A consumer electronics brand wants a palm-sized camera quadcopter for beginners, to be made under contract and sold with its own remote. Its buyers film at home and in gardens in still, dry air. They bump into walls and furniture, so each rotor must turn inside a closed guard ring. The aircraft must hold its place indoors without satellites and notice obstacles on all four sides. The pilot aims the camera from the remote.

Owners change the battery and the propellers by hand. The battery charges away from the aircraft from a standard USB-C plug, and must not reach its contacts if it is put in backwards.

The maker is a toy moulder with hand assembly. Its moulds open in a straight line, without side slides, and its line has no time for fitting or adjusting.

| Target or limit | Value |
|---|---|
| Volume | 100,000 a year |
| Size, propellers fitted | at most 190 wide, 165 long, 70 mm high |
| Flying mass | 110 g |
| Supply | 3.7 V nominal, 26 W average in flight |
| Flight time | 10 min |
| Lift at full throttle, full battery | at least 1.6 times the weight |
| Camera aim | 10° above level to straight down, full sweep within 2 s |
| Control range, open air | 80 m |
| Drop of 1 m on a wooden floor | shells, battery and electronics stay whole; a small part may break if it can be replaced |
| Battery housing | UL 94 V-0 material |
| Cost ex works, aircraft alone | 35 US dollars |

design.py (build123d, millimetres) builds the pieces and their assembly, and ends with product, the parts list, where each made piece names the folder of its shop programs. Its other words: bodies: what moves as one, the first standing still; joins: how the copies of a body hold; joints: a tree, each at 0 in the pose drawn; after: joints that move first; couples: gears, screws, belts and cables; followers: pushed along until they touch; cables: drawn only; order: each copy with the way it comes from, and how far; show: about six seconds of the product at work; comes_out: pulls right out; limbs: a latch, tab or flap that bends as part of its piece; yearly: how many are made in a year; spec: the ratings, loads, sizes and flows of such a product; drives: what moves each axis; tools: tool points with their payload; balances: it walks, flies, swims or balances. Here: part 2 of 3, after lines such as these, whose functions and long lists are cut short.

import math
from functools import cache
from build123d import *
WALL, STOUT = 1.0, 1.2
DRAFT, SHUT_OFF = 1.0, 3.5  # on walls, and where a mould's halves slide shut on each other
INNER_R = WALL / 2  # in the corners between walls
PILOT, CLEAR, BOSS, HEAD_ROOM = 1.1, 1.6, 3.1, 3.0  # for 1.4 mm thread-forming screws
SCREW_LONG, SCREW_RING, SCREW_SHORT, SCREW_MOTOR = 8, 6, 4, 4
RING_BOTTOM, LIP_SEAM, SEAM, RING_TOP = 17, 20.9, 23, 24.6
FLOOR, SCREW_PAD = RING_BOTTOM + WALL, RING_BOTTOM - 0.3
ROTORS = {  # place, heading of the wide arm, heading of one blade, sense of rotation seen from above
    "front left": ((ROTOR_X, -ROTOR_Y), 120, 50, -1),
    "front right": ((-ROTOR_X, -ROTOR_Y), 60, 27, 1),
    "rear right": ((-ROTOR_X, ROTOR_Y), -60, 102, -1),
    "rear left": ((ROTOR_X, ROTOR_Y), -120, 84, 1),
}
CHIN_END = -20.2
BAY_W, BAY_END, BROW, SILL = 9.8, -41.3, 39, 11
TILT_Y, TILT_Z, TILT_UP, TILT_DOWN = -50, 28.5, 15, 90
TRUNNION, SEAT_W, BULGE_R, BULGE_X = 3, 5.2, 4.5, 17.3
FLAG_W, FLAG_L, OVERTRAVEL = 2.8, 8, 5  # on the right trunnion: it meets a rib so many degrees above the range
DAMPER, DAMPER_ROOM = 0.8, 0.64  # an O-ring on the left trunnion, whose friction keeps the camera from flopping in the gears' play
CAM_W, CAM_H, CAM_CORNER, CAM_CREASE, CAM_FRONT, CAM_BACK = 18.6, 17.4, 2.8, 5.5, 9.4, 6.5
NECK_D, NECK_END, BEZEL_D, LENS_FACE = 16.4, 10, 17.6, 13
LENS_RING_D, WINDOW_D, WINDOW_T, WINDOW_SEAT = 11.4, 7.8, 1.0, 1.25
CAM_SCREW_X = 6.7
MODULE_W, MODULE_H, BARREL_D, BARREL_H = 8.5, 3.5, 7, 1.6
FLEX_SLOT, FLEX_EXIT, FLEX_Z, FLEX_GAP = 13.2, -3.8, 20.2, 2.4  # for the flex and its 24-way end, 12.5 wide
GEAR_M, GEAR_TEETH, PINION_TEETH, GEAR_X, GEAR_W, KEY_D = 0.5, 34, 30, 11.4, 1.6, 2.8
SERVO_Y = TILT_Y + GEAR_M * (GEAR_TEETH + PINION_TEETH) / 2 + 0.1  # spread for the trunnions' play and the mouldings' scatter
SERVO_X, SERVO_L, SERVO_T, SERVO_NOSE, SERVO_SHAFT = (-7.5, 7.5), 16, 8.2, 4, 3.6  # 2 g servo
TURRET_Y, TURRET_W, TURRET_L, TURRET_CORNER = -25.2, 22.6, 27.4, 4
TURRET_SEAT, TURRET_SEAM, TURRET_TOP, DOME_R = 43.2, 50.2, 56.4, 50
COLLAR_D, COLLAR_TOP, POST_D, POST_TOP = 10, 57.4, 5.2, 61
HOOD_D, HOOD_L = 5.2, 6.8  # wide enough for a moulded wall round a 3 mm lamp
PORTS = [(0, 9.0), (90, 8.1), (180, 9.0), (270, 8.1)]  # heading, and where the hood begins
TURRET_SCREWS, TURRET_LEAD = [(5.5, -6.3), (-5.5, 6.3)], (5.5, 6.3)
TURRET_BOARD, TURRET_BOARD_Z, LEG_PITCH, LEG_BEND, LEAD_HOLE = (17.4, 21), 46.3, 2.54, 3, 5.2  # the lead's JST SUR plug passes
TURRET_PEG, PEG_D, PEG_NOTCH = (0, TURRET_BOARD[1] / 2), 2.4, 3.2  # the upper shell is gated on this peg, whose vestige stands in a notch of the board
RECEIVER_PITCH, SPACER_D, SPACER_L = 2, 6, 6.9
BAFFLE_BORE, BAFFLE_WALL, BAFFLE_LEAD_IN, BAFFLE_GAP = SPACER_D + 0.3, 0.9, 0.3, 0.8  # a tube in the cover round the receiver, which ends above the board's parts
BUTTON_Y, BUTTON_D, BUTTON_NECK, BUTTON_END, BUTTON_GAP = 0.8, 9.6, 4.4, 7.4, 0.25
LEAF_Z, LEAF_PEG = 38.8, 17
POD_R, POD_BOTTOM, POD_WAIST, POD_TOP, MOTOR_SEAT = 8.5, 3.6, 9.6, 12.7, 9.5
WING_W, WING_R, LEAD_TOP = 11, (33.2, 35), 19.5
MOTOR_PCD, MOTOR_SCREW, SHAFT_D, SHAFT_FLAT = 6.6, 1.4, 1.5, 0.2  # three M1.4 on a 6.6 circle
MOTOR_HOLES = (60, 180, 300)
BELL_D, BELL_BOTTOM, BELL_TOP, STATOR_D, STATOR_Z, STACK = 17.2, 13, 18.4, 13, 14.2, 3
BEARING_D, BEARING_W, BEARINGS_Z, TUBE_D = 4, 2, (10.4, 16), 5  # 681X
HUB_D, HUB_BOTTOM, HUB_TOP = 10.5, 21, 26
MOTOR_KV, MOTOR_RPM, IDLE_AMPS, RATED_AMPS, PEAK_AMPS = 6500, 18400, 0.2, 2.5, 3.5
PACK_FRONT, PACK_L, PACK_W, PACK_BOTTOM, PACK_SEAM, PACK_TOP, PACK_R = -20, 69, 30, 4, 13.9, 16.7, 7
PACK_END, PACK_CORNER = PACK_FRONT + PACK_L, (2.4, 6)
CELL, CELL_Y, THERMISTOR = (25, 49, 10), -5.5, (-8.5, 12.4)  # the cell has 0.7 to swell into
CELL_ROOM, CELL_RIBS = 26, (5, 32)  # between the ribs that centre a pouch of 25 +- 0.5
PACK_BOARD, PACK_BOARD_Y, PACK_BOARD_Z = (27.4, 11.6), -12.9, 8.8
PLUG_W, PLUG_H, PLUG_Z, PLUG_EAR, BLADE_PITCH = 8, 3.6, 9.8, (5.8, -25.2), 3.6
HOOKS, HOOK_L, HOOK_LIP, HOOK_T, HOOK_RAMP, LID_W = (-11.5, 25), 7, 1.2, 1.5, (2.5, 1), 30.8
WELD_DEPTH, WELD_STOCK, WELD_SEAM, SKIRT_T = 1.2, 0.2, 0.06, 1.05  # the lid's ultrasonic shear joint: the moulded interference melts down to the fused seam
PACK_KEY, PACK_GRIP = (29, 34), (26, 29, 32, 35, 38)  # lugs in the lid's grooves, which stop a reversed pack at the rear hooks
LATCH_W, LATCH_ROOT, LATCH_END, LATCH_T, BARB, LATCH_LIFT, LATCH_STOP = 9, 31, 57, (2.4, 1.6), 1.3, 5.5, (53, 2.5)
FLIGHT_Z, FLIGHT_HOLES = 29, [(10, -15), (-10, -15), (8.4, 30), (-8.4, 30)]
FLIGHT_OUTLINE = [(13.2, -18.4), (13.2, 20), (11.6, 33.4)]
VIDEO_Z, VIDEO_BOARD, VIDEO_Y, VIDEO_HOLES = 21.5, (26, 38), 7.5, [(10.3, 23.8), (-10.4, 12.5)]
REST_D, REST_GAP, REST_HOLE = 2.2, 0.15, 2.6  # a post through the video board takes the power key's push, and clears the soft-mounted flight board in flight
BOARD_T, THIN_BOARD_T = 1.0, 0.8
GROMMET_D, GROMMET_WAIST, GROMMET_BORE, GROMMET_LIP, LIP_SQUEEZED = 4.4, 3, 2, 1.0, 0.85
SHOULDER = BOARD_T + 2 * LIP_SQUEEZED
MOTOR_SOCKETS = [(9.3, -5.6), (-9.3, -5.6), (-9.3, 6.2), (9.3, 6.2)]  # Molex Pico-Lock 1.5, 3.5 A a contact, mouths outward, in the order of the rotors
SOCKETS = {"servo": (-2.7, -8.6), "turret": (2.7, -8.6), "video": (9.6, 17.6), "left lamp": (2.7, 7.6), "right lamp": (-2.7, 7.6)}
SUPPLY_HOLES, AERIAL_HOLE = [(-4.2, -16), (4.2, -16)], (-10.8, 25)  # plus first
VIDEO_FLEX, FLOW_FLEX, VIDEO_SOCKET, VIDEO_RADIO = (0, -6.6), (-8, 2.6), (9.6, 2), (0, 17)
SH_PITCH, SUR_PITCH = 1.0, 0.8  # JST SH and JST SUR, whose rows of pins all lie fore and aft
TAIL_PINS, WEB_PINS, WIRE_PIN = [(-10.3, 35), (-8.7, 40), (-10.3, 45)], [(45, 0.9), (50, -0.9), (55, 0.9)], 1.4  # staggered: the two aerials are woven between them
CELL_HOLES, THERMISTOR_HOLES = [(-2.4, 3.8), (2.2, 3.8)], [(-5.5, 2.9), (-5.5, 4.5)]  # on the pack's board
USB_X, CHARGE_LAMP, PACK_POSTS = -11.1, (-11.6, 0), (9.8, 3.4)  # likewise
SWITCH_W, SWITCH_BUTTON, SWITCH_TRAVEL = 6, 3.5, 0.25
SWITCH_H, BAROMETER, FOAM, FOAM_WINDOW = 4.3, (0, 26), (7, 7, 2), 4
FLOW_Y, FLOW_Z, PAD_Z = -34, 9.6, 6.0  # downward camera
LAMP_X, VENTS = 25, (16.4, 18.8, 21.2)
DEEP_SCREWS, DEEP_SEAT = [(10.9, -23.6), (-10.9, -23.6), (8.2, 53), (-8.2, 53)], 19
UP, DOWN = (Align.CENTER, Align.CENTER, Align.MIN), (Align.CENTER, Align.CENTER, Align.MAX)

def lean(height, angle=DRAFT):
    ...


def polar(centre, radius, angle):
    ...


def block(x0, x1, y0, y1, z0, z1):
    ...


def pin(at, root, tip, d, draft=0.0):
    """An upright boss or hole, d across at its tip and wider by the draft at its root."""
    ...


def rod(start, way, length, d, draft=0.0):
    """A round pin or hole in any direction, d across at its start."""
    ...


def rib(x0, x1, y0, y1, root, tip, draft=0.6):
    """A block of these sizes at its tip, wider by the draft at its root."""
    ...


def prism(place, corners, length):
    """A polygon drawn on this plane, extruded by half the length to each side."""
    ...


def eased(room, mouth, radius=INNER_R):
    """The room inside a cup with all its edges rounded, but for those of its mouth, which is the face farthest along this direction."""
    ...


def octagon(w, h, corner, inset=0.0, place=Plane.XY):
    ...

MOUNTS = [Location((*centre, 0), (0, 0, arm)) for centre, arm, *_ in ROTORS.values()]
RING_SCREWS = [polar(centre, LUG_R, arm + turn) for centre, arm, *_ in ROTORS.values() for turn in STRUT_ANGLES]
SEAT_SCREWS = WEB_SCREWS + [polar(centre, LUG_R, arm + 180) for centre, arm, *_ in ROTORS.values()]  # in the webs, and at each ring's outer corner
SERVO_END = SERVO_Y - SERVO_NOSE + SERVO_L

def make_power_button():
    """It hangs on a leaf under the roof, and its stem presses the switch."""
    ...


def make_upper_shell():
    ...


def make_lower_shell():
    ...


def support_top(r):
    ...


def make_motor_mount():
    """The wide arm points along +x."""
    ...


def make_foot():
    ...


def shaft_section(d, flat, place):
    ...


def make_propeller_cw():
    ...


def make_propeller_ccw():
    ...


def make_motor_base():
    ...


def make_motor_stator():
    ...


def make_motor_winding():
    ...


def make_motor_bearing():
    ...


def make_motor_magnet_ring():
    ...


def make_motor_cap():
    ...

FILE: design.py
def make_motor_shaft():
    with BuildPart() as shaft:
        extrude(shaft_section(SHAFT_D, SHAFT_FLAT, Plane.XY.offset(HUB_BOTTOM)), HUB_TOP - HUB_BOTTOM - 0.4)
        with BuildSketch(Plane.XZ):  # three barbs hold the propeller down; the last is its lead-in
            with Locations(*[(SHAFT_D / 2, HUB_TOP - 0.4 - 1.3 * k) for k in range(3)]):
                Polygon((-0.12, 0), (0.04, -0.7), (0.04, 0), align=None)
        revolve(axis=Axis.Z, mode=Mode.SUBTRACT)
        add(pin((0, 0), MOTOR_SEAT - 0.2, HUB_BOTTOM, SHAFT_D))
        add(pin((0, 0), BEARINGS_Z[0] - 0.35, BEARINGS_Z[0] - 0.05, 2.6))  # its clip
    return shaft.part


# ---------------------------------------------------------------- camera, drawn level about its tilt axis

def facing(depth):
    """The plane across the camera at this distance ahead of the tilt axis."""
    return Plane.XZ.offset(depth)


AHEAD, ASTERN = (0, -1, 0), (0, 1, 0)


def camera_nose(wall):
    """The front half of the housing: its brow slopes back, its chin stays square. With wall: the room inside."""
    with BuildPart() as nose:
        end = CAM_FRONT - wall
        stations = [(0, 0, 0), (CAM_CREASE, lean(CAM_CREASE), 0), (end, 0.55, -0.35)]
        loft([octagon(CAM_W, CAM_H, CAM_CORNER, wall + inset, facing(depth).shift_origin((0, -depth, drop))) for depth, inset, drop in stations], ruled=True)
        add(rod((0, wall - NECK_END, 0), ASTERN, NECK_END - CAM_CREASE, NECK_D - 2.4 * wall, DRAFT))
    return nose.part


@cache
def make_camera_front():
    with BuildPart() as front:
        add(camera_nose(0))
        add(camera_nose(STOUT), mode=Mode.SUBTRACT)
        add(rod((0, -LENS_FACE, 0), ASTERN, 6, BARREL_D + 0.1), mode=Mode.SUBTRACT)
        for way in (1, -1):
            add(rod((way * CAM_SCREW_X, 0, 0), AHEAD, NECK_END - WALL, BOSS + 0.4, 0.6) & camera_nose(0.3))
            add(rod((way * CAM_SCREW_X, -3.6, 0), ASTERN, 4, PILOT, 0.5), mode=Mode.SUBTRACT)
            add(block(-3, 3, 3 - NECK_END, 0.6 - NECK_END, way * (MODULE_W / 2 + 0.1), way * (MODULE_W / 2 + 0.1 + STOUT)))  # clock the module
            add(rod((way * (CAM_W / 2 + 0.05), 0, 0), (way, 0, 0), GEAR_X - CAM_W / 2 - 0.05, TRUNNION))
        for way, face in ((1, CAM_W / 2), (-1, BAY_W + 0.06)):  # the damper's seat, and the thrust pad that it presses on the other cheek
            add(block(way * (CAM_W / 2 - 0.6), way * face, -2.4, 0, -2.2, 2.2))
        add(rod((CAM_W / 2 - 0.5, 0, 0), (1, 0, 0), 1, TRUNNION) & block(0, CAM_W, -TRUNNION, 0, -TRUNNION, TRUNNION))
        add(block(-GEAR_X - GEAR_W, -GEAR_X, -FLAG_W / 2, FLAG_W / 2, -FLAG_L, TRUNNION / 2))
        extrude(key_section(KEY_D, Plane.YZ.offset(GEAR_X - 0.2)), GEAR_W + 0.4)
    return front.part


def make_tilt_damper():
    with BuildPart() as ring:
        Torus((TRUNNION + DAMPER) / 2, DAMPER / 2)
    return ring.part


def key_section(d, place):
    """A shaft end with two flats."""
    with BuildSketch(place) as s:
        Circle(d / 2)
        Rectangle(d - 0.9, 2 * d, mode=Mode.INTERSECT)
    return s.sketch


def camera_barrel(wall):
    with BuildPart() as barrel:
        extrude(octagon(CAM_W, CAM_H, CAM_CORNER, wall, facing(0)), wall - CAM_BACK, taper=DRAFT)
        add(rod((-CAM_W, -0.4, 0), (1, 0, 0), 2 * CAM_W, CAM_H - 2 * wall - 0.04), mode=Mode.INTERSECT)
    return barrel.part


@cache
def make_camera_back():
    with BuildPart() as back:
        add(camera_barrel(0))
        add(eased(camera_barrel(STOUT), AHEAD, STOUT / 2), mode=Mode.SUBTRACT)
        for way in (1, -1):
            add(rod((way * CAM_SCREW_X, 0, 0), ASTERN, CAM_BACK - 0.5, HEAD_ROOM + 1.7, 0.5))
            add(rod((way * CAM_SCREW_X, WALL, 0), ASTERN, CAM_BACK, HEAD_ROOM - 0.15, 0.5), mode=Mode.SUBTRACT)
            add(rod((way * CAM_SCREW_X, -1, 0), ASTERN, 3, CLEAR), mode=Mode.SUBTRACT)
        add(block(-FLEX_SLOT / 2, FLEX_SLOT / 2, CAM_BACK - 2, CAM_BACK + 1, FLEX_EXIT - 0.75, FLEX_EXIT + 0.75), mode=Mode.SUBTRACT)  # for the flex cable
    return back.part


@cache
def make_bezel():
    r, ring, w, h = BEZEL_D / 2, LENS_RING_D / 2, WINDOW_D / 2 + 0.05, LENS_FACE - NECK_END
    with BuildPart() as bezel:
        with BuildSketch(Plane.XZ):
            Polygon((BARREL_D / 2 + 0.1, 0), (r, 0), (r - 0.05, h - 0.3), (r - 0.3, h), (r - 0.75, h), (r - 0.85, h - 0.5), (ring + 0.7, h - 0.5), (ring + 0.4, h - 0.1), (ring - 0.1, h - 0.1),
                    (ring - 0.3, h - 0.4), (w + 0.02, WINDOW_SEAT + WINDOW_T), (w, WINDOW_SEAT), (BARREL_D / 2 + 0.08, WINDOW_SEAT), align=None)
        revolve(axis=Axis.Z)
    return bezel.part


def make_window():
    with BuildPart() as window:
        Cylinder(WINDOW_D / 2, WINDOW_T, align=UP)
    return window.part


def make_camera_module():
    """Looks along +z; the shoulder under its barrel is at z = 0."""
    with BuildPart() as module:
        Box(MODULE_W, MODULE_W, MODULE_H, align=DOWN)
        Cylinder(BARREL_D / 2, BARREL_H, align=UP)
        with Locations((0, 0, BARREL_H)):
            Cone(1, 1.7, 0.5, align=DOWN, mode=Mode.SUBTRACT)
    return module.part


def spur_gear(teeth, bore):
    """Involute teeth of 20 degrees, with 0.1 of backlash in the pair; a tooth points along +x."""
    r = GEAR_M * teeth / 2
    base, root, tip = r * math.cos(math.radians(20)), r - 1.25 * GEAR_M, r + GEAR_M
    involute = lambda a: math.tan(a) - a
    half = lambda q: math.degrees((math.pi * GEAR_M / 4 - 0.025) / r + involute(math.radians(20)) - involute(math.acos(min(base / q, 1))))
    with BuildPart() as gear:
        with BuildSketch():
            with BuildLine():
                for k in range(teeth):
                    flanks = [[polar((0, 0), q, k * 360 / teeth + way * half(q)) for q in (root, r, tip)] for way in (-1, 1)]
                    ThreePointArc(*flanks[0])
                    Line(flanks[0][2], flanks[1][2])
                    ThreePointArc(*flanks[1][::-1])
                    Line(flanks[1][0], polar((0, 0), root, (k + 1) * 360 / teeth - half(root)))
            make_face()
        extrude(amount=GEAR_W)
        extrude(key_section(bore, Plane.XY), GEAR_W, mode=Mode.SUBTRACT)
    return gear.part


def make_tilt_gear():
    return spur_gear(GEAR_TEETH, KEY_D - 0.08)  # tight on the trunnion's flats; a rib of the shell keeps it on


def make_tilt_pinion():
    return spur_gear(PINION_TEETH, KEY_D - 0.08)


def make_servo_case():
    """About its output shaft, which lies along x."""
    with BuildPart() as case:
        add(block(*SERVO_X, -SERVO_NOSE, SERVO_L - SERVO_NOSE, -SERVO_T / 2, SERVO_T / 2))
        add(rod((SERVO_X[1], 0, 0), (1, 0, 0), 1.6, 5))
        add(rod((SERVO_X[1], 3.8, 0), (1, 0, 0), 1.6, 3.4))
        add(rod((SERVO_X[1] - 4, 0, 0), (1, 0, 0), 6, SERVO_SHAFT + 0.1), mode=Mode.SUBTRACT)
    return case.part


def make_servo_output():
    with BuildPart() as output:
        add(rod((SERVO_X[1] - 3.95, 0, 0), (1, 0, 0), GEAR_X - SERVO_X[1] + 3.95, SERVO_SHAFT))
        extrude(key_section(KEY_D, Plane.YZ.offset(GEAR_X)), GEAR_W + 0.2)
    return output.part


@cache
def make_bay_wall():
    y, top = BAY_END + 1.3, TURRET_SEAT - WALL - 0.1
    with BuildPart() as wall:
        add(block(-BAY_W - 1, BAY_W + 1, y, y + 0.95, SILL - 1.7, top))
        for z in (SILL + 0.2, BROW - 2.2):  # pads that centre it between the cheeks
            add([block(way * (BAY_W - 1.5), way * (BAY_W - 0.45), y - 0.8, y, z, z + 2) for way in (1, -1)])
        notch = [(FLEX_SLOT / 2, FLEX_Z + FLEX_GAP / 2), (FLEX_SLOT / 2, SILL), (FLEX_SLOT / 2 + 1, SILL - 2)]  # open below, so that it drops over the plugged flex
        add(prism(Plane.XZ.offset(-y), notch + [(-x, z) for x, z in notch[::-1]], 4), mode=Mode.SUBTRACT)
    return wall.part


# ---------------------------------------------------------------- turret, drawn about its own upright axis

def port_bores():
    return [rod((*polar((0, 0), 8.9, a), TURRET_SEAM), (*polar((0, 0), 1, a), 0), 6, HOOD_D + 0.05) for a, _ in PORTS]


def turret_plan(inset, z):
    return octagon(TURRET_W, TURRET_L, TURRET_CORNER, inset, Plane.XY.offset(z))


@cache
def make_turret_base():
    with BuildPart() as base:
        extrude(turret_plan(0, TURRET_SEAM), TURRET_SEAT - TURRET_SEAM, taper=DRAFT)
        room = extrude(turret_plan(STOUT, TURRET_SEAM), TURRET_SEAT + WALL - TURRET_SEAM, taper=DRAFT, mode=Mode.PRIVATE)
        add(eased(room, (0, 0, 1)), mode=Mode.SUBTRACT)
        add(port_bores(), mode=Mode.SUBTRACT)
        add([pin(at, TURRET_SEAT + 0.5, TURRET_BOARD_Z, BOSS + 0.5, DRAFT) for at in TURRET_SCREWS])
        add([rib(-SPACER_D / 2, SPACER_D / 2, way * 1.4, way * 2.6, TURRET_SEAT + 0.5, TURRET_BOARD_Z) for way in (1, -1)])  # under the receiver's spacer
        add([pin(at, TURRET_SEAT - 1, TURRET_BOARD_Z + 1, CLEAR) for at in TURRET_SCREWS], mode=Mode.SUBTRACT)
        add([pin(TURRET_PEG, TURRET_SEAT - 1, TURRET_SEAT + 2, PEG_D + 0.2), pin(TURRET_LEAD, TURRET_SEAT - 1, TURRET_SEAT + 2, LEAD_HOLE)], mode=Mode.SUBTRACT)
    return base.part


def turret_dome(wall):
    with BuildPart() as dome:
        extrude(turret_plan(wall, TURRET_SEAM), 10, taper=DRAFT)
        with Locations((0, 0, TURRET_TOP - DOME_R)):
            Sphere(DOME_R - wall, rotation=(0, 90, 0), mode=Mode.INTERSECT)
    return dome.part

def baffle():
    """It reaches down over the receiver's flange and its black spacer, and keeps off the light that leaves the emitters' backs."""
    root, tip = TURRET_TOP - WALL, TURRET_BOARD_Z + THIN_BOARD_T + BAFFLE_GAP
    with BuildPart() as tube:
        add(pin((0, 0), root, tip, BAFFLE_BORE + 2 * (BAFFLE_WALL + lean(root - tip, 0.6)), 0.6))
        add(pin((0, 0), tip, root, BAFFLE_BORE, 0.6), mode=Mode.SUBTRACT)
        chamfer(tube.edges().group_by(Axis.Z)[0].sort_by(SortBy.RADIUS)[0], BAFFLE_LEAD_IN)
    return tube.part


@cache
def make_turret_cover():
    with BuildPart() as cover:
        add(turret_dome(0))
        add(pin((0, 0), TURRET_TOP - 0.6, COLLAR_TOP, COLLAR_D - 0.8, 15))
        add(turret_dome(STOUT), mode=Mode.SUBTRACT)
        for heading, start in PORTS[1::2]:  # saddles hold the front and rear hoods by their flanges, as the walls do at the sides
            r, root = start + WALL + 0.1, TURRET_TOP - 1.8
            add(Rot(0, 0, heading) * prism(Plane.XZ, [(r - 0.03, root), (r, TURRET_SEAM + 0.4), (r + 0.3, TURRET_SEAM), (r + STOUT, TURRET_SEAM), (r + STOUT + 0.05, root)], 12)
                & Rot(0, 0, heading) * rib(0, TURRET_L, -HOOD_D / 2 - 1.5, HOOD_D / 2 + 1.5, root, TURRET_SEAM))
        add(port_bores(), mode=Mode.SUBTRACT)
        add(baffle())
        add(pin((0, 0), TURRET_TOP - 2, COLLAR_TOP + 1, POST_D + 0.1), mode=Mode.SUBTRACT)
        add([pin(at, TURRET_TOP - 1.3, TURRET_BOARD_Z + THIN_BOARD_T, BOSS, 0.6) for at in TURRET_SCREWS])
        add([pin(at, TURRET_BOARD_Z, TURRET_SEAT - WALL + SCREW_LONG + 0.6, PILOT, 0.5) for at in TURRET_SCREWS], mode=Mode.SUBTRACT)
    return cover.part


@cache
def make_emitter_hood():
    with BuildPart() as hood:
        with BuildSketch(Plane.XZ):
            Polygon((1.6, 0), (3, 0), (3, 1), (HOOD_D / 2, 1), (HOOD_D / 2 - 0.07, HOOD_L), (1.9, HOOD_L), (1.54, HOOD_L - 1.5), align=None)
        revolve(axis=Axis.Z)
    return hood.part


def lamp_body(d, length):
    with BuildPart() as body:
        Cylinder(d / 2 + 0.4, 1, align=DOWN)
        Cylinder(d / 2, length, align=UP)
        fillet(body.edges().group_by(Axis.Z)[-1], 1.4 if d < 4 else 0.7)
    return body.part


def make_emitter():
    """A 3 mm infrared lamp along +z, its legs bent toward +x and into the board."""
    with BuildPart() as emitter:
        add(lamp_body(3, 4.2))
        for y in (LEG_PITCH / 2, -LEG_PITCH / 2):
            add(block(-0.25, 0.25, y - 0.25, y + 0.25, -LEG_BEND, -0.5))
            add(block(-0.25, TURRET_SEAM - TURRET_BOARD_Z + 0.6, y - 0.25, y + 0.25, -LEG_BEND - 0.25, -LEG_BEND + 0.25))
    return emitter.part


def make_receiver():
    shoulder = TURRET_BOARD_Z + THIN_BOARD_T + SPACER_L + 1
    with BuildPart() as receiver:
        with Locations((0, 0, shoulder)):
            add(lamp_body(POST_D, POST_TOP - shoulder))
        add(pin((0, 0), POST_TOP + 0.1, POST_TOP - 0.6, 0.6, 45), mode=Mode.SUBTRACT)  # the cone that gathers light from all round
        for x, _ in RECEIVER_HOLES:
            add(block(x - 0.25, x + 0.25, -0.25, 0.25, TURRET_BOARD_Z - 0.6, shoulder - 0.5))
    return receiver.part


def make_receiver_spacer():
    """It takes a blow on the receiver past the legs, through the board and into the base's ribs."""
    with BuildPart() as spacer:
        with BuildSketch():
            Circle(SPACER_D / 2)
            SlotCenterToCenter(2 * RECEIVER_PITCH, 0.8, mode=Mode.SUBTRACT)
        extrude(amount=SPACER_L)
    return spacer.part


def make_status_lamp():
    with BuildPart() as lamp:
        add(lamp_body(3, 4.2))
        for x in (LEG_PITCH / 2, -LEG_PITCH / 2):
            add(block(x - 0.25, x + 0.25, -0.25, 0.25, -3, -0.5))
    return lamp.part


# ---------------------------------------------------------------- battery pack

def pack_plan(inset, z, width=PACK_W):
    with BuildSketch(Plane((0, PACK_FRONT + PACK_L / 2, z))) as plan:
        Rectangle(width - 2 * inset, PACK_L - 2 * inset)
        fillet(vertices().group_by(Axis.Y)[-1], PACK_CORNER[1] - inset)
        fillet(vertices().group_by(Axis.Y)[0], PACK_CORNER[0] - inset)
    return plan.sketch


def pack_tub(wall):
    with BuildPart() as tub:
        extrude(pack_plan(wall, PACK_SEAM), PACK_BOTTOM + wall - PACK_SEAM, taper=DRAFT)
        with BuildSketch(Plane.YZ):
            Polygon((PACK_FRONT - 1, PACK_BOTTOM + wall - 0.4), (PACK_END - wall + 0.2, PACK_BOTTOM + wall - 0.4), (PACK_END - wall + 0.2, PACK_TOP), (PACK_FRONT - 1, PACK_TOP), align=None)
            fillet(vertices().group_by(Axis.X)[-1].sort_by(Axis.Y)[0], PACK_R - wall)
        extrude(amount=PACK_W, both=True, mode=Mode.INTERSECT)
    return tub.part


def pack_notches(root=PACK_SEAM + 0.01, tip=PLUG_Z - 0.2, draft=SHUT_OFF):
    """For the blade socket at the front, and a USB-C plug's nose (8.4 x 2.6) at the side."""
    return [rib(-PLUG_W / 2 - 0.2, PLUG_W / 2 + 0.2, PACK_FRONT - 0.5, PACK_FRONT + 2.4, root, tip, draft),
            rib(-PACK_W / 2 - 0.5, -PACK_W / 2 + 2.4, PACK_BOARD_Y - 4.7, PACK_BOARD_Y + 4.7, root, tip, draft)]


@cache
def make_pack_cover():
    with BuildPart() as cover:
        add(pack_tub(0))
        room = pack_tub(WALL).solid()
        floor = room.edges().filter_by(lambda e: e.bounding_box().max.Z < PACK_SEAM - 1)
        add(room.fillet(INNER_R, floor), mode=Mode.SUBTRACT)
        add(pack_notches(), mode=Mode.SUBTRACT)
        with Locations((0, PACK_BOARD_Y)), GridLocations(2 * PACK_POSTS[0], 2 * PACK_POSTS[1], 2, 2):  # the board's seats
            add(pin((0, 0), PACK_BOTTOM + 0.5, PACK_BOARD_Z, 1.6, DRAFT))
        edge = PACK_BOARD_Y + PACK_BOARD[1] / 2 + 0.1  # two stops take the blades' push, so that the board can't reach the cell
        add([rib(way * (CELL[0] / 2 - 0.3), way * (PACK_W / 2 - 0.5), edge, edge + WALL, PACK_BOTTOM + 0.5, PLUG_Z + 0.6) for way in (1, -1)])
        x, wall = CELL_ROOM / 2, PACK_W / 2 - 0.5
        side = [(x - 0.04, PACK_BOTTOM + 0.5), (wall, PACK_BOTTOM + 0.5), (wall, PACK_SEAM - 1.8), (wall - 0.5, PACK_SEAM - 1.8), (x, PACK_SEAM - 5)]
        add([prism(Plane.XZ.offset(-y), [(way * u, z) for u, z in side], 2) & rib(-PACK_W, PACK_W, y - 0.45, y + 0.45, PACK_BOTTOM, PACK_SEAM) for y in CELL_RIBS for way in (1, -1)])
        add([rib(-7, 7, y - 0.4, y + 0.4, PACK_BOTTOM + 0.2, PACK_BOTTOM - 0.4, 20) for y in PACK_GRIP])
        add(pin((CHARGE_LAMP[0], PACK_BOARD_Y + CHARGE_LAMP[1]), PACK_BOTTOM + 2, PACK_BOTTOM - 1, 1.5), mode=Mode.SUBTRACT)
    return cover.part


@cache
def make_pack_lid(stock=WELD_SEAM):
    """Its skirt stands by the stock into the cover's wall: as welded or, with WELD_STOCK, as moulded."""
    under, tip, inset = PACK_TOP - WALL, PACK_SEAM - WELD_DEPTH, WALL - WELD_STOCK
    with BuildPart() as lid:
        extrude(pack_plan(0, under, LID_W), WALL)  # its edges run in the shell's hooks, and have a lead-in at the nose
        lead_in = [(PACK_FRONT, under), (PACK_FRONT + 4, under), (PACK_FRONT, under + 0.5)]
        add([prism(Plane.YZ.offset(way * (PACK_W / 2 + WELD_STOCK)), lead_in, 2 * WALL) for way in (1, -1)], mode=Mode.SUBTRACT)
        with BuildSketch(Plane.XY.offset(under)):  # the keys, and a shoulder at each end: they land on the cover's rim and end the weld's stroke
            with Locations((0, sum(PACK_KEY) / 2)):
                Rectangle(2 * PACK_W, PACK_KEY[1] - PACK_KEY[0])
            Rectangle(PACK_W - 2 * PACK_CORNER[1], 2 * PACK_L)
            add(pack_plan(0, 0), mode=Mode.INTERSECT)
        extrude(amount=PACK_SEAM - under)
        loft([pack_plan(u, z) for u, z in ((WALL - stock - 0.02, under), (WALL - stock, tip + 0.5), (WALL + 0.1, tip))], ruled=True)
        loft([pack_plan(inset + SKIRT_T - step, z) for step, z in ((-0.02, under), (0, tip + 0.5), (0.25, tip))], ruled=True, mode=Mode.SUBTRACT)
        fillet(lid.faces().filter_by(Plane.XY).filter_by(lambda f: abs(f.center().Z - under) < 0.01).sort_by(SortBy.AREA)[-1].edges(), INNER_R)  # inside the skirt
        add(pack_notches(PLUG_Z, PACK_SEAM - 0.3, 0.6), mode=Mode.SUBTRACT)
        add(pin((0, PACK_BOARD_Y), PACK_TOP - 0.5, PACK_BOARD_Z + BOARD_T + 0.05, 1.6, DRAFT))  # holds the board down
    return lid.part


def make_cell():
    with BuildPart() as cell:
        Box(*CELL, align=(Align.CENTER, Align.MIN, Align.MIN))
        fillet(cell.edges(), 1.8)
    return cell.part


def make_thermistor():
    with BuildPart() as bead:
        Box(2.4, 0.6, 1.4, align=(Align.CENTER, Align.MAX, Align.CENTER))
    return bead.part


def make_blade_plug():
    with BuildPart() as plug:
        add(block(-PLUG_W / 2, PLUG_W / 2, PLUG_EAR[1] - 1.6, CHIN_END, PLUG_Z, PLUG_Z + PLUG_H))
        with BuildSketch(Plane((0, PLUG_EAR[1], PLUG_Z + 2))):
            SlotCenterToCenter(2 * PLUG_EAR[0], 3.2)
            with Locations((PLUG_EAR[0], 0), (-PLUG_EAR[0], 0)):
                Circle(CLEAR / 2, mode=Mode.SUBTRACT)
        extrude(amount=1)
        for x in (BLADE_PITCH / 2, -BLADE_PITCH / 2):
            add(block(x - 0.3, x + 0.3, CHIN_END, CHIN_END + 4.6, PLUG_Z + 0.8, PLUG_Z + PLUG_H - 0.8))
    return plug.part


def make_blade_socket():
    with BuildPart() as socket:
        add(block(-PLUG_W / 2, PLUG_W / 2, PACK_FRONT + 0.05, PACK_FRONT + 6, PLUG_Z, PLUG_Z + PLUG_H))
        for x in (BLADE_PITCH / 2, -BLADE_PITCH / 2):
            add(block(x - 0.3, x + 0.3, PACK_FRONT, PACK_FRONT + 5, PLUG_Z + 0.4, PLUG_Z + PLUG_H - 0.6), mode=Mode.SUBTRACT)  # between its sprung contacts
            add(block(x - 0.7, x + 0.7, PACK_FRONT, PACK_FRONT + 2, PLUG_Z + 0.4, PLUG_Z + PLUG_H - 0.4), mode=Mode.SUBTRACT)
    return socket.part



def board(corners, holes, thickness):
    """A bare board from the corners of its outline and its holes (x, y, diameter)."""
    with BuildPart() as plate:
        with BuildSketch():
            Polygon(*corners, align=None)
            for x, y, d in holes:
                with Locations((x, y)):
                    Circle(d / 2, mode=Mode.SUBTRACT)
        extrude(amount=thickness)
    return plate.part


def cornered(w, h, y=0.0, corner=1.0):
    side = [(w / 2 - corner, y - h / 2), (w / 2, y - h / 2 + corner), (w / 2, y + h / 2 - corner), (w / 2 - corner, y + h / 2)]
    return side + [(-u, v) for u, v in side[::-1]]


FLIGHT_CORNERS = FLIGHT_OUTLINE + [(-x, y) for x, y in FLIGHT_OUTLINE[::-1]]
VIDEO_CORNERS, TURRET_CORNERS, PACK_CORNERS = cornered(*VIDEO_BOARD, VIDEO_Y), cornered(*TURRET_BOARD, 0, 1.2), cornered(*PACK_BOARD, 0, 0.5)
LEG_HOLE, WIRE_HOLE, LEAD_PIN = 0.9, 1.4, 0.7
EMITTER_FEET = [polar((0, 0), start - LEG_BEND, a) for a, start in PORTS]
LEG_HOLES = [polar(at, LEG_PITCH / 2, a + turn) for at, a in zip(EMITTER_FEET, (a for a, _ in PORTS)) for turn in (90, -90)]
RECEIVER_HOLES = [(k * RECEIVER_PITCH, 0) for k in (-1, 0, 1)]
TURRET_WIRES = [(TURRET_LEAD[0] + k * 1.6, TURRET_LEAD[1] + 1) for k in (-1, 0, 1)]


def make_flight_board():
    holes = [(*at, GROMMET_WAIST) for at in FLIGHT_HOLES] + [(*at, WIRE_HOLE) for at in SUPPLY_HOLES] + [(*AERIAL_HOLE, LEAD_PIN)]
    return board(FLIGHT_CORNERS, holes, BOARD_T)


def make_video_board():
    return board(VIDEO_CORNERS, [(*at, CLEAR) for at in VIDEO_HOLES] + [(0, BUTTON_Y, REST_HOLE)], BOARD_T)


def make_turret_board():
    holes = [(*at, CLEAR) for at in TURRET_SCREWS] + [(*at, LEG_HOLE) for at in LEG_HOLES + RECEIVER_HOLES] + [(*at, LEAD_PIN) for at in TURRET_WIRES]
    return board(TURRET_CORNERS, [*holes, (*TURRET_PEG, PEG_NOTCH)], THIN_BOARD_T)


def make_pack_board():
    with BuildPart() as plate:
        add(board(PACK_CORNERS, [(*at, WIRE_HOLE) for at in CELL_HOLES] + [(*at, LEAD_PIN) for at in THERMISTOR_HOLES], BOARD_T))
        with BuildSketch():  # for the legs of the USB-C socket
            with Locations((USB_X + 1.1, 0)), GridLocations(3.8, 8.64, 2, 2):
                SlotOverall(1.2, 0.6)
        extrude(amount=BOARD_T, mode=Mode.SUBTRACT)
    return plate.part


def make_grommet():
    with BuildPart() as grommet:
        add(pin((0, 0), -GROMMET_LIP, BOARD_T + GROMMET_LIP, GROMMET_D))
        add(pin((0, 0), 0, BOARD_T, GROMMET_D + 1), mode=Mode.SUBTRACT)
        add(pin((0, 0), 0, BOARD_T, GROMMET_WAIST))
        add(pin((0, 0), -2, 3, GROMMET_BORE), mode=Mode.SUBTRACT)
    return grommet.part


def make_barometer_foam():
    with BuildPart() as foam:
        with BuildSketch():
            RectangleRounded(*FOAM[:2], 1)
        extrude(amount=FOAM[2])
    return foam.part


def make_barometer_frame():
    with BuildPart() as frame:
        add(make_barometer_foam())
        add(pin((0, 0), 0, FOAM[2], FOAM_WINDOW), mode=Mode.SUBTRACT)
    return frame.part


def make_switch_body():
    with BuildPart() as body:
        Box(SWITCH_W, SWITCH_W, SWITCH_H - 0.8, align=UP)
        add(pin((0, 0), SWITCH_H - 2.1, SWITCH_H, SWITCH_BUTTON + 0.2), mode=Mode.SUBTRACT)
        with GridLocations(SWITCH_W + 1.2, 4.5, 2, 2):
            Box(1.8, 0.7, 0.3, align=UP)
    return body.part


def make_switch_button():
    with BuildPart() as button:
        add(pin((0, 0), SWITCH_H - 1.6, SWITCH_H, SWITCH_BUTTON))
    return button.part


def pan_screw(length, point):
    """A 1.4 mm pan head screw with a cross recess."""
    with BuildPart() as screw:
        with BuildSketch(Plane.XZ):
            Polygon((0, -length), (0.15 if point else 0.55, -length), (0.7, -length + (1.12 if point else 0.15)), (0.7, 0), (1.35, 0), (1.35, 0.67), (0.95, 1.16), (0, 1.16), align=None)
        revolve(axis=Axis.Z)
        with Locations((0, 0, 1.16)):
            Box(1.4, 0.35, 1.3, mode=Mode.SUBTRACT)
            Box(0.35, 1.4, 1.3, mode=Mode.SUBTRACT)
    return screw.part


def make_long_screw():
    return pan_screw(SCREW_LONG, True)


def make_ring_screw():
    return pan_screw(SCREW_RING, True)


def make_short_screw():
    return pan_screw(SCREW_SHORT, True)


def make_shoulder_screw():
    """Its shoulder seats on the post and sets the grommet's squeeze; its flange is wider than the board's hole."""
    with BuildPart() as screw:
        add(pan_screw(SHOULDER + SCREW_SHORT, True))
        add([pin((0, 0), 0, -SHOULDER, GROMMET_BORE), pin((0, 0), 0, 0.4, GROMMET_D)])
    return screw.part


def make_motor_screw():
    return pan_screw(SCREW_MOTOR, False)


# ---------------------------------------------------------------- the aircraft

SPINNERS = [Location((*centre, 0), (0, 0, blade)) for centre, _, blade, _ in ROTORS.values()]
CAMERA = Location((0, TILT_Y, TILT_Z), (-TILT_UP, 0, 0))
SERVO = Location((0, SERVO_Y, TILT_Z))
SERVO_TURNED = SERVO * Rot(180 / PINION_TEETH + TILT_UP * GEAR_TEETH / PINION_TEETH, 0, 0)
GEAR_SEAT = Plane.YZ.offset(GEAR_X).location
TURRET = Location((0, TURRET_Y, 0))
HOODS = [TURRET * Location((*polar((0, 0), start, a), TURRET_SEAM), (0, 0, a)) * Rot(0, 90, 0) for a, start in PORTS]
FLIP = Rot(180, 0, 0)
FLIGHT_TOP, VIDEO_TOP = FLIGHT_Z + BOARD_T, VIDEO_Z + BOARD_T


def in_camera(depth):
    return CAMERA * Location((0, -depth, 0), (90, 0, 0))


if __name__ == "__main__":
    mount, foot, hood, emitter, lamp, grommet = make_motor_mount(), make_foot(), make_emitter_hood(), make_emitter(), make_status_lamp(), make_grommet()
    base, stator, winding, bearing = make_motor_base(), make_motor_stator(), make_motor_winding(), make_motor_bearing()
    magnet_ring, cap, shaft, module = make_motor_magnet_ring(), make_motor_cap(), make_motor_shaft(), make_camera_module()
    long_screw, ring_screw, short_screw = make_long_screw(), make_ring_screw(), make_short_screw()
    shoulder_screw, motor_screw = make_shoulder_screw(), make_motor_screw()
    assembly = Compound(children=[
        Location() * make_lower_shell(),  # Lower shell-1
        Location() * make_upper_shell(),  # Upper shell-1
        Location() * make_power_button(),  # Power button-1
        *[m * mount for m in MOUNTS],  # Motor mount
        *[m * foot for m in MOUNTS],  # Foot
        *[m * base for m in MOUNTS],  # Motor base
        *[m * stator for m in MOUNTS],  # Motor stator
        *[m * winding for m in MOUNTS],  # Motor winding
        *[m * Pos(0, 0, z) * bearing for m in MOUNTS for z in BEARINGS_Z],  # Motor bearing
        *[s * magnet_ring for s in SPINNERS],  # Motor magnet ring
        *[s * cap for s in SPINNERS],  # Motor cap
        *[s * shaft for s in SPINNERS],  # Motor shaft
        *[m * Pos(*polar((0, 0), MOTOR_PCD / 2, a), MOTOR_SEAT - 2 * WALL) * FLIP * motor_screw for m in MOUNTS for a in MOTOR_HOLES],  # Motor screw
        *[s * make_propeller_cw() for s in SPINNERS[0::2]],  # Propeller CW
        *[s * make_propeller_ccw() for s in SPINNERS[1::2]],  # Propeller CCW
        CAMERA * make_camera_front(),  # Camera front-1
        CAMERA * make_camera_back(),  # Camera back-1
        in_camera(NECK_END - STOUT) * module,  # Nose camera module-1
        in_camera(NECK_END) * make_bezel(),  # Bezel-1
        in_camera(NECK_END + WINDOW_SEAT) * make_window(),  # Window-1
        *[CAMERA * Location((way * CAM_SCREW_X, WALL, 0), (-90, 0, 0)) * short_screw for way in (1, -1)],  # Camera screw
        CAMERA * Plane.YZ.offset((CAM_W + DAMPER_ROOM) / 2).location * make_tilt_damper(),  # Tilt damper-1
        CAMERA * GEAR_SEAT * make_tilt_gear(),  # Tilt gear-1
        SERVO * make_servo_case(),  # Servo case-1
        SERVO_TURNED * make_servo_output(),  # Servo output-1
        SERVO_TURNED * GEAR_SEAT * make_tilt_pinion(),  # Tilt pinion-1
        Location() * make_bay_wall(),  # Bay wall-1
        TURRET * make_turret_base(),  # Turret base-1
        TURRET * make_turret_cover(),  # Turret cover-1
        TURRET * Pos(0, 0, TURRET_BOARD_Z) * make_turret_board(),  # Turret board-1
        TURRET * make_receiver(),  # Receiver-1
        TURRET * Pos(0, 0, TURRET_BOARD_Z + THIN_BOARD_T) * make_receiver_spacer(),  # Receiver spacer-1
        *[h * emitter for h in HOODS],  # Emitter
        *[h * hood for h in HOODS],  # Emitter hood
        *[TURRET * Pos(*at, TURRET_SEAT - WALL) * FLIP * long_screw for at in TURRET_SCREWS],  # Turret screw
        Pos(0, 0, FLIGHT_Z) * make_flight_board(),  # Flight board-1
        Pos(0, BUTTON_Y, FLIGHT_TOP) * make_switch_body(),  # Switch body-1
        Pos(0, BUTTON_Y, FLIGHT_TOP) * make_switch_button(),  # Switch button-1
        Pos(*BAROMETER, FLIGHT_TOP) * make_barometer_frame(),  # Barometer frame-1
        Pos(*BAROMETER, FLIGHT_TOP + FOAM[2]) * make_barometer_foam(),  # Barometer foam-1
        *[Pos(*at, FLIGHT_Z) * grommet for at in FLIGHT_HOLES],  # Grommet
        *[Pos(*at, FLIGHT_TOP + LIP_SQUEEZED) * shoulder_screw for at in FLIGHT_HOLES],  # Flight board screw
        Pos(0, 0, VIDEO_Z) * make_video_board(),  # Video board-1
        *[Pos(*at, VIDEO_TOP) * short_screw for at in VIDEO_HOLES],  # Video board screw
        Pos(0, FLOW_Y, FLOW_Z) * FLIP * module,  # Flow camera module-1
        *[Pos(way * LAMP_X, 0, FLOOR + 1.5) * FLIP * lamp for way in (1, -1)],  # Status lamp
        Location() * make_blade_plug(),  # Blade plug-1
        *[Pos(way * PLUG_EAR[0], PLUG_EAR[1], PLUG_Z + 3) * short_screw for way in (1, -1)],  # Plug screw
        *[Pos(*at, SCREW_PAD) * FLIP * ring_screw for at in RING_SCREWS + SEAT_SCREWS],  # Ring screw
        *[Pos(*at, DEEP_SEAT) * FLIP * long_screw for at in DEEP_SCREWS],  # Shell screw
        Location() * make_pack_cover(),  # Pack cover-1
        Location() * make_pack_lid(),  # Pack lid-1
        Pos(0, CELL_Y, PACK_BOTTOM + WALL) * make_cell(),  # Cell-1
        Pos(THERMISTOR[0], CELL_Y, THERMISTOR[1]) * make_thermistor(),  # Thermistor-1
        Pos(0, PACK_BOARD_Y, PACK_BOARD_Z) * make_pack_board(),  # Pack board-1
        Location() * make_blade_socket(),  # Blade socket-1
    ])


def copies(name, count, first=1):
    return [f"{name}-{k}" for k in range(first, first + count)]


def put(names, way=(0, 0, 1), travel=40):
    return {"put": [names] if isinstance(names, str) else names, "from": list(way), "travel": travel}


def cable(d, colour, points, start, end, bodies=None):
    """A lead through these points, which leaves the first along start and arrives at the last along end."""
    points = [Vector(p) for p in points]
    ways = [Vector(start), *((b - a).normalized() + (c - b).normalized() for a, b, c in zip(points, points[1:], points[2:])), Vector(end)]
    bodies = bodies or ["frame"] * len(points)
    return {"d": d, "finish": f"{colour} plastic", "through": [[body, list(p), list(w.normalized())] for body, p, w in zip(bodies, points, ways)]}


def placed(place, *point):
    return (place * Pos(*point)).position


def phase_lead(k, lane):
    """One of a motor's three leads: down out of the pod, under the wide arm, through the web and up to its socket at the flight board's edge."""
    (x, y), side = MOTOR_SOCKETS[k], math.copysign(1, MOTOR_SOCKETS[k][0])
    arm = [(5.2, STATOR_Z - 1.3), (5.3, MOTOR_SEAT + 0.6), (7.3, MOTOR_SEAT - 0.8), *((r, support_top(r) - WALL - (0.48 if lane else 1.0)) for r in (10.5, 21, 30.5)), (33.5, FLOOR), (36.3, LEAD_TOP - 0.3)]
    y += side * lane
    inside = [(side * 24, y, LIP_SEAM), (side * 16.6, y + side * 0.5 * lane, FLIGHT_Z - 3), (side * 15.7, y + side * lane, FLIGHT_TOP), (x + side * 3.2, y + side * lane, FLIGHT_TOP + 1)]
    return cable(0.9, ("red", "black", "white")[round(lane / 0.75)], [placed(MOUNTS[k], r, lane, z) for r, z in arm] + inside, (0, 0, -1), (-side, 0, 0))


def supply_lead(hole, colour):
    """It loops round the board's post: the slack lets the board lie beside the shell, and leaves it free on its grommets."""
    way = math.copysign(1, hole[0])
    loop = [(BLADE_PITCH / 2 + 0.3, PLUG_EAR[1] + 1.6, PLUG_Z + PLUG_H), (4.6, PLUG_EAR[1] + 2.8, FLOOR), (9.4, -19.3, SEAM - 1.6), (15.6, -16.6, SEAM - 1), (16.6, -10.8, SEAM + 1.2), (11.4, -8.8, SEAM + 2.6), (6, -11.6, SEAM + 2.8)]
    return cable(1.6, colour, [(way * x, y, z) for x, y, z in loop] + [(*hole, FLIGHT_Z)], (way, 0, 2), (0, -0.3, 1))


def woven(pins, z, d, across):
    """Where a wire of this diameter passes staggered pins, on the inner side of each."""
    middle = sum(Vector(p).dot(Vector(across)) for p in pins[:2]) / 2
    return [Vector(*p, z) - Vector(across) * math.copysign((WIRE_PIN + d) / 2 + 0.05, Vector(p).dot(Vector(across)) - middle) for p in pins]


def socket(name, height=3.4):
    return (*SOCKETS[name], FLIGHT_TOP + height)


def loom(colours, across, points, start, end, d=0.6):
    """Thin leads side by side, this far apart: all the way, or point by point where the loom twists onto a row of pins."""
    steps = across if isinstance(across, list) else [across] * len(points)
    return [cable(d, colour, [Vector(p) + Vector(step) * (k - (len(colours) - 1) / 2) for p, step in zip(points, steps)], start, end) for k, colour in enumerate(colours)]


MOTOR = f"brushless outrunner motor 1303, {MOTOR_KV} KV, 0.17 ohm, 3.7 V 13 W, shaft 1.5 with a flat and barbs, Pico-Lock 1.5 plug"
RATED_TORQUE, PEAK_TORQUE = (round((amps - IDLE_AMPS) * 60 / (2 * math.pi * MOTOR_KV), 4) for amps in (RATED_AMPS, PEAK_AMPS))
TILT_SERVO = "micro servo 2 g without ears, plastic gears 250:1, 180 degrees, 3.7 V, 0.02 N m"
SWITCH = "tactile switch 6 x 6 x 4.3, surface mount, 2.6 N"
GREY, BLACK = "#77797c plastic", "#161617 plastic"
LONG, SHORT = {"bought": f"TAPPING 1.4x{SCREW_LONG}"}, {"bought": f"TAPPING 1.4x{SCREW_SHORT}"}
PROPELLERS = ["Propeller CW-1", "Propeller CCW-1", "Propeller CW-2", "Propeller CCW-2"]
PACK = ["Pack cover-1", "Pack lid-1", "Cell-1", "Thermistor-1", "Pack board-1", "Blade socket-1"]
BELLS = [[f"Motor shaft-{k}", f"Motor cap-{k}", f"Motor magnet ring-{k}"] for k in range(1, 5)]
STATORS = [[f"Motor base-{k}", f"Motor stator-{k}", f"Motor winding-{k}", *copies("Motor bearing", 2, 2 * k - 1)] for k in range(1, 5)]
BELOW = (0, 0, -1)
PRESSED = 1.3  # degrees that the button's leaf bends to the click
LOOK = placed(CAMERA, 0, -1, 0) - CAMERA.position


def made(name, material, finish):
    return {name: {"folder": name.lower().replace(" ", "_"), "material": material, "finish": finish}}


def motor_part(material, finish, grams, **more):
    return {"bought": MOTOR, "material": material, "finish": finish, "grams": grams, **more}


product = {
    "name": "Ring-guard camera quadcopter",
    "yearly": 100000,
    "balances": True,
    "pieces": {
        **made("Lower shell", "ABS", GREY), **made("Upper shell", "ABS", GREY), **made("Motor mount", "ABS", "#8b8d90 plastic"), **made("Foot", "ABS", GREY), **made("Power button", "ABS", GREY),
        **made("Propeller CW", "PA6", BLACK), **made("Propeller CCW", "PA6", BLACK),
        **made("Camera front", "ABS", BLACK), **made("Camera back", "ABS", BLACK), **made("Bezel", "ABS", BLACK),
        **made("Window", "PC", "dark grey clear"),
        **made("Tilt gear", "acetal (POM)", "white plastic"), **made("Tilt pinion", "PA6", "white plastic"), **made("Bay wall", "ABS", BLACK),
        **made("Turret base", "ABS", BLACK), **made("Turret cover", "ABS", BLACK), **made("Emitter hood", "ABS", BLACK),
        **made("Pack cover", "ABS V0", GREY), **made("Pack lid", "ABS V0", GREY), **made("Barometer frame", "foam", "black foam"), **made("Barometer foam", "foam", "black foam"),
        **made("Flight board", "FR4", "green plastic"), **made("Video board", "FR4", "green plastic"), **made("Turret board", "FR4", "green plastic"), **made("Pack board", "FR4", "green plastic"),
        "Motor base": motor_part("aluminium", "black anodised", 0.3, threads=[
            {"male": False, "d": MOTOR_SCREW, "pitch": 0.3, "from": [*polar((0, 0), MOTOR_PCD / 2, a), MOTOR_SEAT], "to": [*polar((0, 0), MOTOR_PCD / 2, a), MOTOR_SEAT + 2]} for a in MOTOR_HOLES]),
        "Motor stator": motor_part("electrical steel", "blackened steel", 1.2), "Motor bearing": motor_part("steel", "steel", 0.1),
        "Motor winding": motor_part("copper", "#7c3512 paint", 1.0),  # enamelled wire
        "Motor magnet ring": motor_part("steel", "chrome", 1.7), "Motor cap": motor_part("aluminium", "black anodised", 0.45), "Motor shaft": motor_part("steel", "steel", 0.2),
        "Motor screw": {"bought": f"pan head screw M1.4 x {SCREW_MOTOR}, cross recess, with locking patch", "material": "steel", "finish": "zinc steel", "grams": 0.08,
                        "threads": [{"male": True, "d": MOTOR_SCREW, "pitch": 0.3, "from": [0, 0, 0], "to": [0, 0, -SCREW_MOTOR]}]},
        "Servo case": {"bought": TILT_SERVO, "material": "ABS", "finish": "black plastic", "grams": 1.9},
        "Servo output": {"bought": TILT_SERVO, "material": "acetal", "finish": "white plastic", "grams": 0.1},
        "Nose camera module": {"bought": "camera module 2 MP, 8.5 x 8.5, 2.8 V 0.15 W, on a 24-way flex", "material": "plastic", "finish": "black plastic", "grams": 0.6},
        "Flow camera module": {"bought": "camera module VGA with a serial port, 8.5 x 8.5, 2.8 V 0.1 W, on an angled 10-way flex", "material": "plastic", "finish": "black plastic", "grams": 0.5},
        "Receiver": {"bought": "infrared receiver module 38 kHz with gain control, band-pass and demodulator, 5 mm, dark all-round lens, 3 legs", "material": "epoxy", "finish": "black plastic", "grams": 0.25},
        "Receiver spacer": {"bought": f"nylon LED spacer {SPACER_D} x {SPACER_L}, for 3 legs", "material": "PA6", "finish": "black plastic", "grams": 0.19},
        "Tilt damper": {"bought": f"O-ring {TRUNNION} x {DAMPER}, silicone, 40 Shore A", "material": "silicone", "finish": "black rubber", "grams": 0.01},
        "Emitter": {"bought": "infrared LED 3 mm, 940 nm, 100 mA in bursts, 0.02 W on average", "material": "epoxy", "finish": "black plastic", "grams": 0.1},
        "Status lamp": {"bought": "blue LED 3 mm, 3 V 0.03 W, on two leads", "material": "epoxy", "finish": "clear", "grams": 0.1},
        "Switch body": {"bought": SWITCH, "material": "PA6", "finish": "black plastic", "grams": 0.25},
        "Switch button": {"bought": SWITCH, "material": "acetal", "finish": "grey plastic", "grams": 0.025},
        "Grommet": {"bought": "soft-mount grommet 4.4 x 3, bore 2, for a 1 mm board", "material": "silicone", "finish": "blue rubber", "grams": 0.04},
        "Blade plug": {"bought": "battery blade plug, 2 poles, 20 A", "material": "PA6", "finish": "black plastic", "grams": 0.5},
        "Blade socket": {"bought": "battery blade socket, 2 poles, 20 A", "material": "PA6", "finish": "black plastic", "grams": 0.4},
        "Cell": {"bought": "lithium polymer pouch cell 102549, 3.7 V, 1330 mAh, 20 C", "material": "foil pouch", "finish": "aluminium", "grams": 26.7},
        "Thermistor": {"bought": "NTC thermistor 10k, flat bead on two leads", "material": "epoxy", "finish": "black plastic", "grams": 0.02},

        "Flight board screw": {"bought": f"flanged shoulder screw for plastics 1.4 x {SCREW_SHORT}, shoulder 2 x 2.7, cross recess", "material": "steel", "finish": "zinc steel", "grams": 0.18,
                               "threads": [{"male": True, "d": 1.4, "pitch": -0.63, "from": [0, 0, -SHOULDER], "to": [0, 0, -SHOULDER - SCREW_SHORT]}]},
        "Ring screw": {"bought": f"TAPPING 1.4x{SCREW_RING}"}, "Shell screw": LONG, "Turret screw": LONG, "Camera screw": SHORT, "Video board screw": SHORT, "Plug screw": SHORT,
    },
    "bodies": {
        "frame": ["Lower shell-1", "Upper shell-1"],
        **{f"{name} rotor": [*bell, prop] for name, bell, prop in zip(ROTORS, BELLS, PROPELLERS)},
        "camera": ["Camera front-1", "Camera back-1", "Nose camera module-1", "Bezel-1", "Window-1", "Tilt damper-1", "Tilt gear-1", *copies("Camera screw", 2)],
        "servo output": ["Servo output-1", "Tilt pinion-1"],
        "battery": PACK,
        "key": ["Switch button-1"],
    },
    "joins": [
        *[[prop, bell[0], "press"] for prop, bell in zip(PROPELLERS, BELLS)],
        ["Tilt gear-1", "Camera front-1", "press"], ["Tilt pinion-1", "Servo output-1", "press"],
        ["Nose camera module-1", "Camera front-1", "glue"], ["Bezel-1", "Camera front-1", "glue"], ["Window-1", "Bezel-1", "glue"],  # UV-curing glue at the window, which keeps it clear
        ["Servo case-1", "Lower shell-1", "glue"], ["Flow camera module-1", "Lower shell-1", "glue"], *[[lamp, "Lower shell-1", "glue"] for lamp in copies("Status lamp", 2)],
        *[[part, "Turret board-1", "solder"] for part in ["Receiver-1", *copies("Emitter", 4)]],
        ["Power button-1", "Upper shell-1", "glue"], ["Switch body-1", "Flight board-1", "solder"], ["Blade socket-1", "Pack board-1", "solder"],
        ["Barometer frame-1", "Flight board-1", "glue"], ["Barometer foam-1", "Barometer frame-1", "glue"],  # the frame is cut from foam that is adhesive on both faces
        ["Cell-1", "Pack cover-1", "glue"], ["Thermistor-1", "Cell-1", "glue"],  # both are taped
        ["Pack lid-1", "Pack cover-1", "weld"],  # an ultrasonic shear weld
    ],
    "joints": [
        *[{"name": f"{name} rotor", "type": "hinge", "on": "frame", "moves": f"{name} rotor", "at": [*r[0], STATOR_Z], "axis": [0, 0, r[3]]} for name, r in ROTORS.items()],
        {"name": "camera tilt", "type": "hinge", "on": "frame", "moves": "camera", "at": [0, TILT_Y, TILT_Z], "axis": [1, 0, 0], "range": [0, TILT_UP + TILT_DOWN]},
        {"name": "servo", "type": "hinge", "on": "frame", "moves": "servo output", "at": [SERVO_X[1], SERVO_Y, TILT_Z], "axis": [1, 0, 0]},  # it has 180 degrees and uses 119
        {"name": "battery", "type": "slide", "on": "frame", "moves": "battery", "at": [0, 0, PACK_TOP], "axis": [0, 1, 0], "range": [0, 85], "comes_out": True, "after": {"battery latch": LATCH_LIFT}},
        {"name": "key", "type": "slide", "on": "frame", "moves": "key", "at": [0, BUTTON_Y, FLIGHT_TOP + SWITCH_H], "axis": [0, 0, -1], "range": [0, SWITCH_TRAVEL]},
    ],
    "limbs": [
        {"name": "battery latch", "of": "Lower shell-1", "box": [[-LATCH_W / 2 - 0.4, LATCH_ROOT, RING_BOTTOM - 2], [LATCH_W / 2 + 0.4, LATCH_END + 0.4, RING_BOTTOM + LATCH_T[0] + 0.3]],
         "at": [0, LATCH_ROOT, RING_BOTTOM + LATCH_T[0] / 2], "axis": [1, 0, 0], "range": [0, LATCH_LIFT]},
        {"name": "power button", "of": "Power button-1", "box": [[-BUTTON_D, BUTTON_Y - BUTTON_D, FLIGHT_TOP], [BUTTON_D, LEAF_PEG - 2, TURRET_SEAM]],
         "at": [0, LEAF_PEG - 2, LEAF_Z - 0.45], "axis": [1, 0, 0], "range": [0, PRESSED]},
    ],
    "followers": [{"joint": "key", "between": ["Switch button-1", "power button"], "toward": -1}],
    "couples": [{"follows": "servo", "drive": "camera tilt", "ratio": -GEAR_TEETH / PINION_TEETH, "between": ["Tilt pinion-1", "Tilt gear-1"]}],
    "drives": [
        *[{"joint": f"{name} rotor", "by": [stator[1], bell[2]], "rated": RATED_TORQUE, "peak": PEAK_TORQUE, "speed": 6 * MOTOR_RPM} for name, stator, bell in zip(ROTORS, STATORS, BELLS)],
        {"joint": "camera tilt", "by": ["Servo case-1", "Servo output-1"], "rated": 0.01, "peak": 0.02, "speed": 60},
    ],
    "tools": [{"on": "Bezel-1", "at": list(in_camera(LENS_FACE).position), "payload_kg": 0}],
    # Rails. VBAT, 3.7 V, 6.9 A in hover and 15 A at most: cell (26 A), protection on the pack's board (it trips at 22 A when warm, and under 20 A if an overload lasts), blade socket and plug (20 A), two 20 AWG wires, flight board.
    #   There a 1 milliohm shunt, read through sense tracks of its own, measures all of it: the controller holds the throttles to 15 A, and each bridge stops when its back-EMF shows a stalled rotor.
    #   From it: four bridges (3.5 A at most, 2.9 A rms in each of a motor's three leads and contacts) and, through a transistor, the servo (0.3 A), the video board and the status lamps.
    # 3.3 V, 0.4 A, on the video board, behind a step-up converter that holds it down to 2.5 V of VBAT: WiFi module and, through 2.8 and 1.2 V, the two cameras, each on its own port.
    # 3.3 V, 0.2 A, switched on by a long press on the power key: controller, gyroscope, barometer, radio, shunt amplifier and the turret, all of which run down to 2.7 V.
    # 3.3 V, 0.03 A, on while the pack is in: the bridges' controllers, which hold all gates shut and sleep when no throttle signal comes.
    # The rotors are sensed by their back-EMF and the tilt by the servo's potentiometer; there are no brakes. The remote or the power key stops the bridges, and the pack pulls off.
    "cables": [
        *[phase_lead(k, lane) for k in range(4) for lane in (-0.75, 0, 0.75)],
        *[supply_lead(hole, colour) for hole, colour in zip(SUPPLY_HOLES, ("red", "black"))],
        # The cell's leads lie in a loop, so that they are soldered with the board 10 mm from the pouch
        *[cable(1.5, colour, [(4.6 * x, CELL_Y, PACK_SEAM), (4 * x, PACK_BOARD_Y + 2, PACK_SEAM + 0.6), (2.2 * x, PACK_BOARD_Y + 1.6, PACK_SEAM + 0.4), (x, PACK_BOARD_Y + y, PACK_BOARD_Z + BOARD_T)], AHEAD, BELOW, ["battery"] * 4)
          for (x, y), colour in zip(CELL_HOLES, ("red", "black"))],
        *[cable(0.4, "black", [(THERMISTOR[0] + 1.2, CELL_Y - 0.3, THERMISTOR[1] + dz), (-2, CELL_Y - 0.8, PACK_SEAM + dz), (x + 1, PACK_BOARD_Y + y, PACK_SEAM - 1), (x, PACK_BOARD_Y + y, PACK_BOARD_Z + BOARD_T)],
                (1, -0.3, 0), BELOW, ["battery"] * 4)
          for (x, y), dz in zip(THERMISTOR_HOLES, (0.35, -0.35))],
        # The nose camera's flex hangs in a loop, which is drawn up as the camera turns down
        cable(0.2, "black", [placed(CAMERA, 0, STOUT + MODULE_H - NECK_END, FLEX_EXIT), placed(CAMERA, 0, CAM_BACK - 0.6, FLEX_EXIT), (0, BAY_END - 2.4, FLEX_Z - 1), (0, BAY_END - 1.6, SILL + 2.4),
                             (0, BAY_END + 0.1, FLEX_Z - 2.4), (0, BAY_END + 2.2, FLEX_Z), (0, SERVO_END - 4, VIDEO_TOP - 0.4), (0, VIDEO_FLEX[1] - 2.5, VIDEO_TOP + 0.8)],
              -LOOK, ASTERN, ["camera"] * 2 + ["frame"] * 6),
        cable(0.2, "black", [(0, FLOW_Y + 3, FLOW_Z + MODULE_H), (0, FLOW_Y + 7, 16.5), (0, CHIN_END - 1, FLOOR + 1.6), (-2, VIDEO_FLEX[1] - 3, FLOOR + 0.8), (FLOW_FLEX[0] - 3, FLOW_FLEX[1], FLOOR + 0.8),
                             (FLOW_FLEX[0] - 7, FLOW_FLEX[1], VIDEO_Z), (FLOW_FLEX[0] - 4, FLOW_FLEX[1], VIDEO_TOP + 0.8)], (0, 1, 1), (1, 0, 0)),
        *loom(("brown", "red", "orange"), [(1, 0, 0)] * 2 + [(0.7, 0.5, 0.3), (0, SH_PITCH, 0)],
              [(-3.5, SERVO_END, TILT_Z + 3), (-3.5, SERVO_END + 5, FLIGHT_TOP + 4), (-3.5, SERVO_END + 12, FLIGHT_TOP + 7.6), socket("servo")], ASTERN, BELOW),
        # The turret's lead lies in a loop over the servo, so that it is plugged with the upper shell held aside. Its JST SUR plug, on 32 AWG wires, doesn't fit the servo's JST SH socket
        *loom(("red", "white", "black"), [(1.2, 0, 0)] * 7 + [(0.6, -0.3, -0.4), (0, -SUR_PITCH, 0)], [*((TURRET_WIRES[1][0], TURRET_Y + TURRET_WIRES[1][1], z) for z in (TURRET_BOARD_Z, TURRET_SEAT - 0.8)),
              *((TURRET_LEAD[0], y, z) for y, z in ((-22, 40), (-32, 40), (-35.5, 37.2), (-32, 34.4), (-21, 35.6), (-13.5, 37.6))), socket("turret", 2)], BELOW, BELOW, 0.4),
        # The video board's lead joins pin 1 to pin 1. Its two sockets count opposite ways, so it turns over in an arch under the roof
        *loom(("red", "black", "white", "yellow"), [(0, -SH_PITCH, 0)] * 2 + [(0.7, -0.4, -0.5), (0.2, 0.7, -0.1), (0, 1, 0), (0, 1, -0.4)] + [(0, SH_PITCH, 0)] * 2,
              [socket("video"), socket("video", 5.4), (9.6, 15.4, FLIGHT_TOP + 7.6), (12.6, 10.4, FLIGHT_TOP + 5.6), (14.4, 9.8, FLIGHT_Z - 1.6), (16.2, 3.8, SEAM + 1.2),
               *((VIDEO_SOCKET[0] + out, VIDEO_SOCKET[1], VIDEO_TOP + 1.5) for out in (4.4, 2.4))], (0, 0, 1), (-1, 0, 0)),
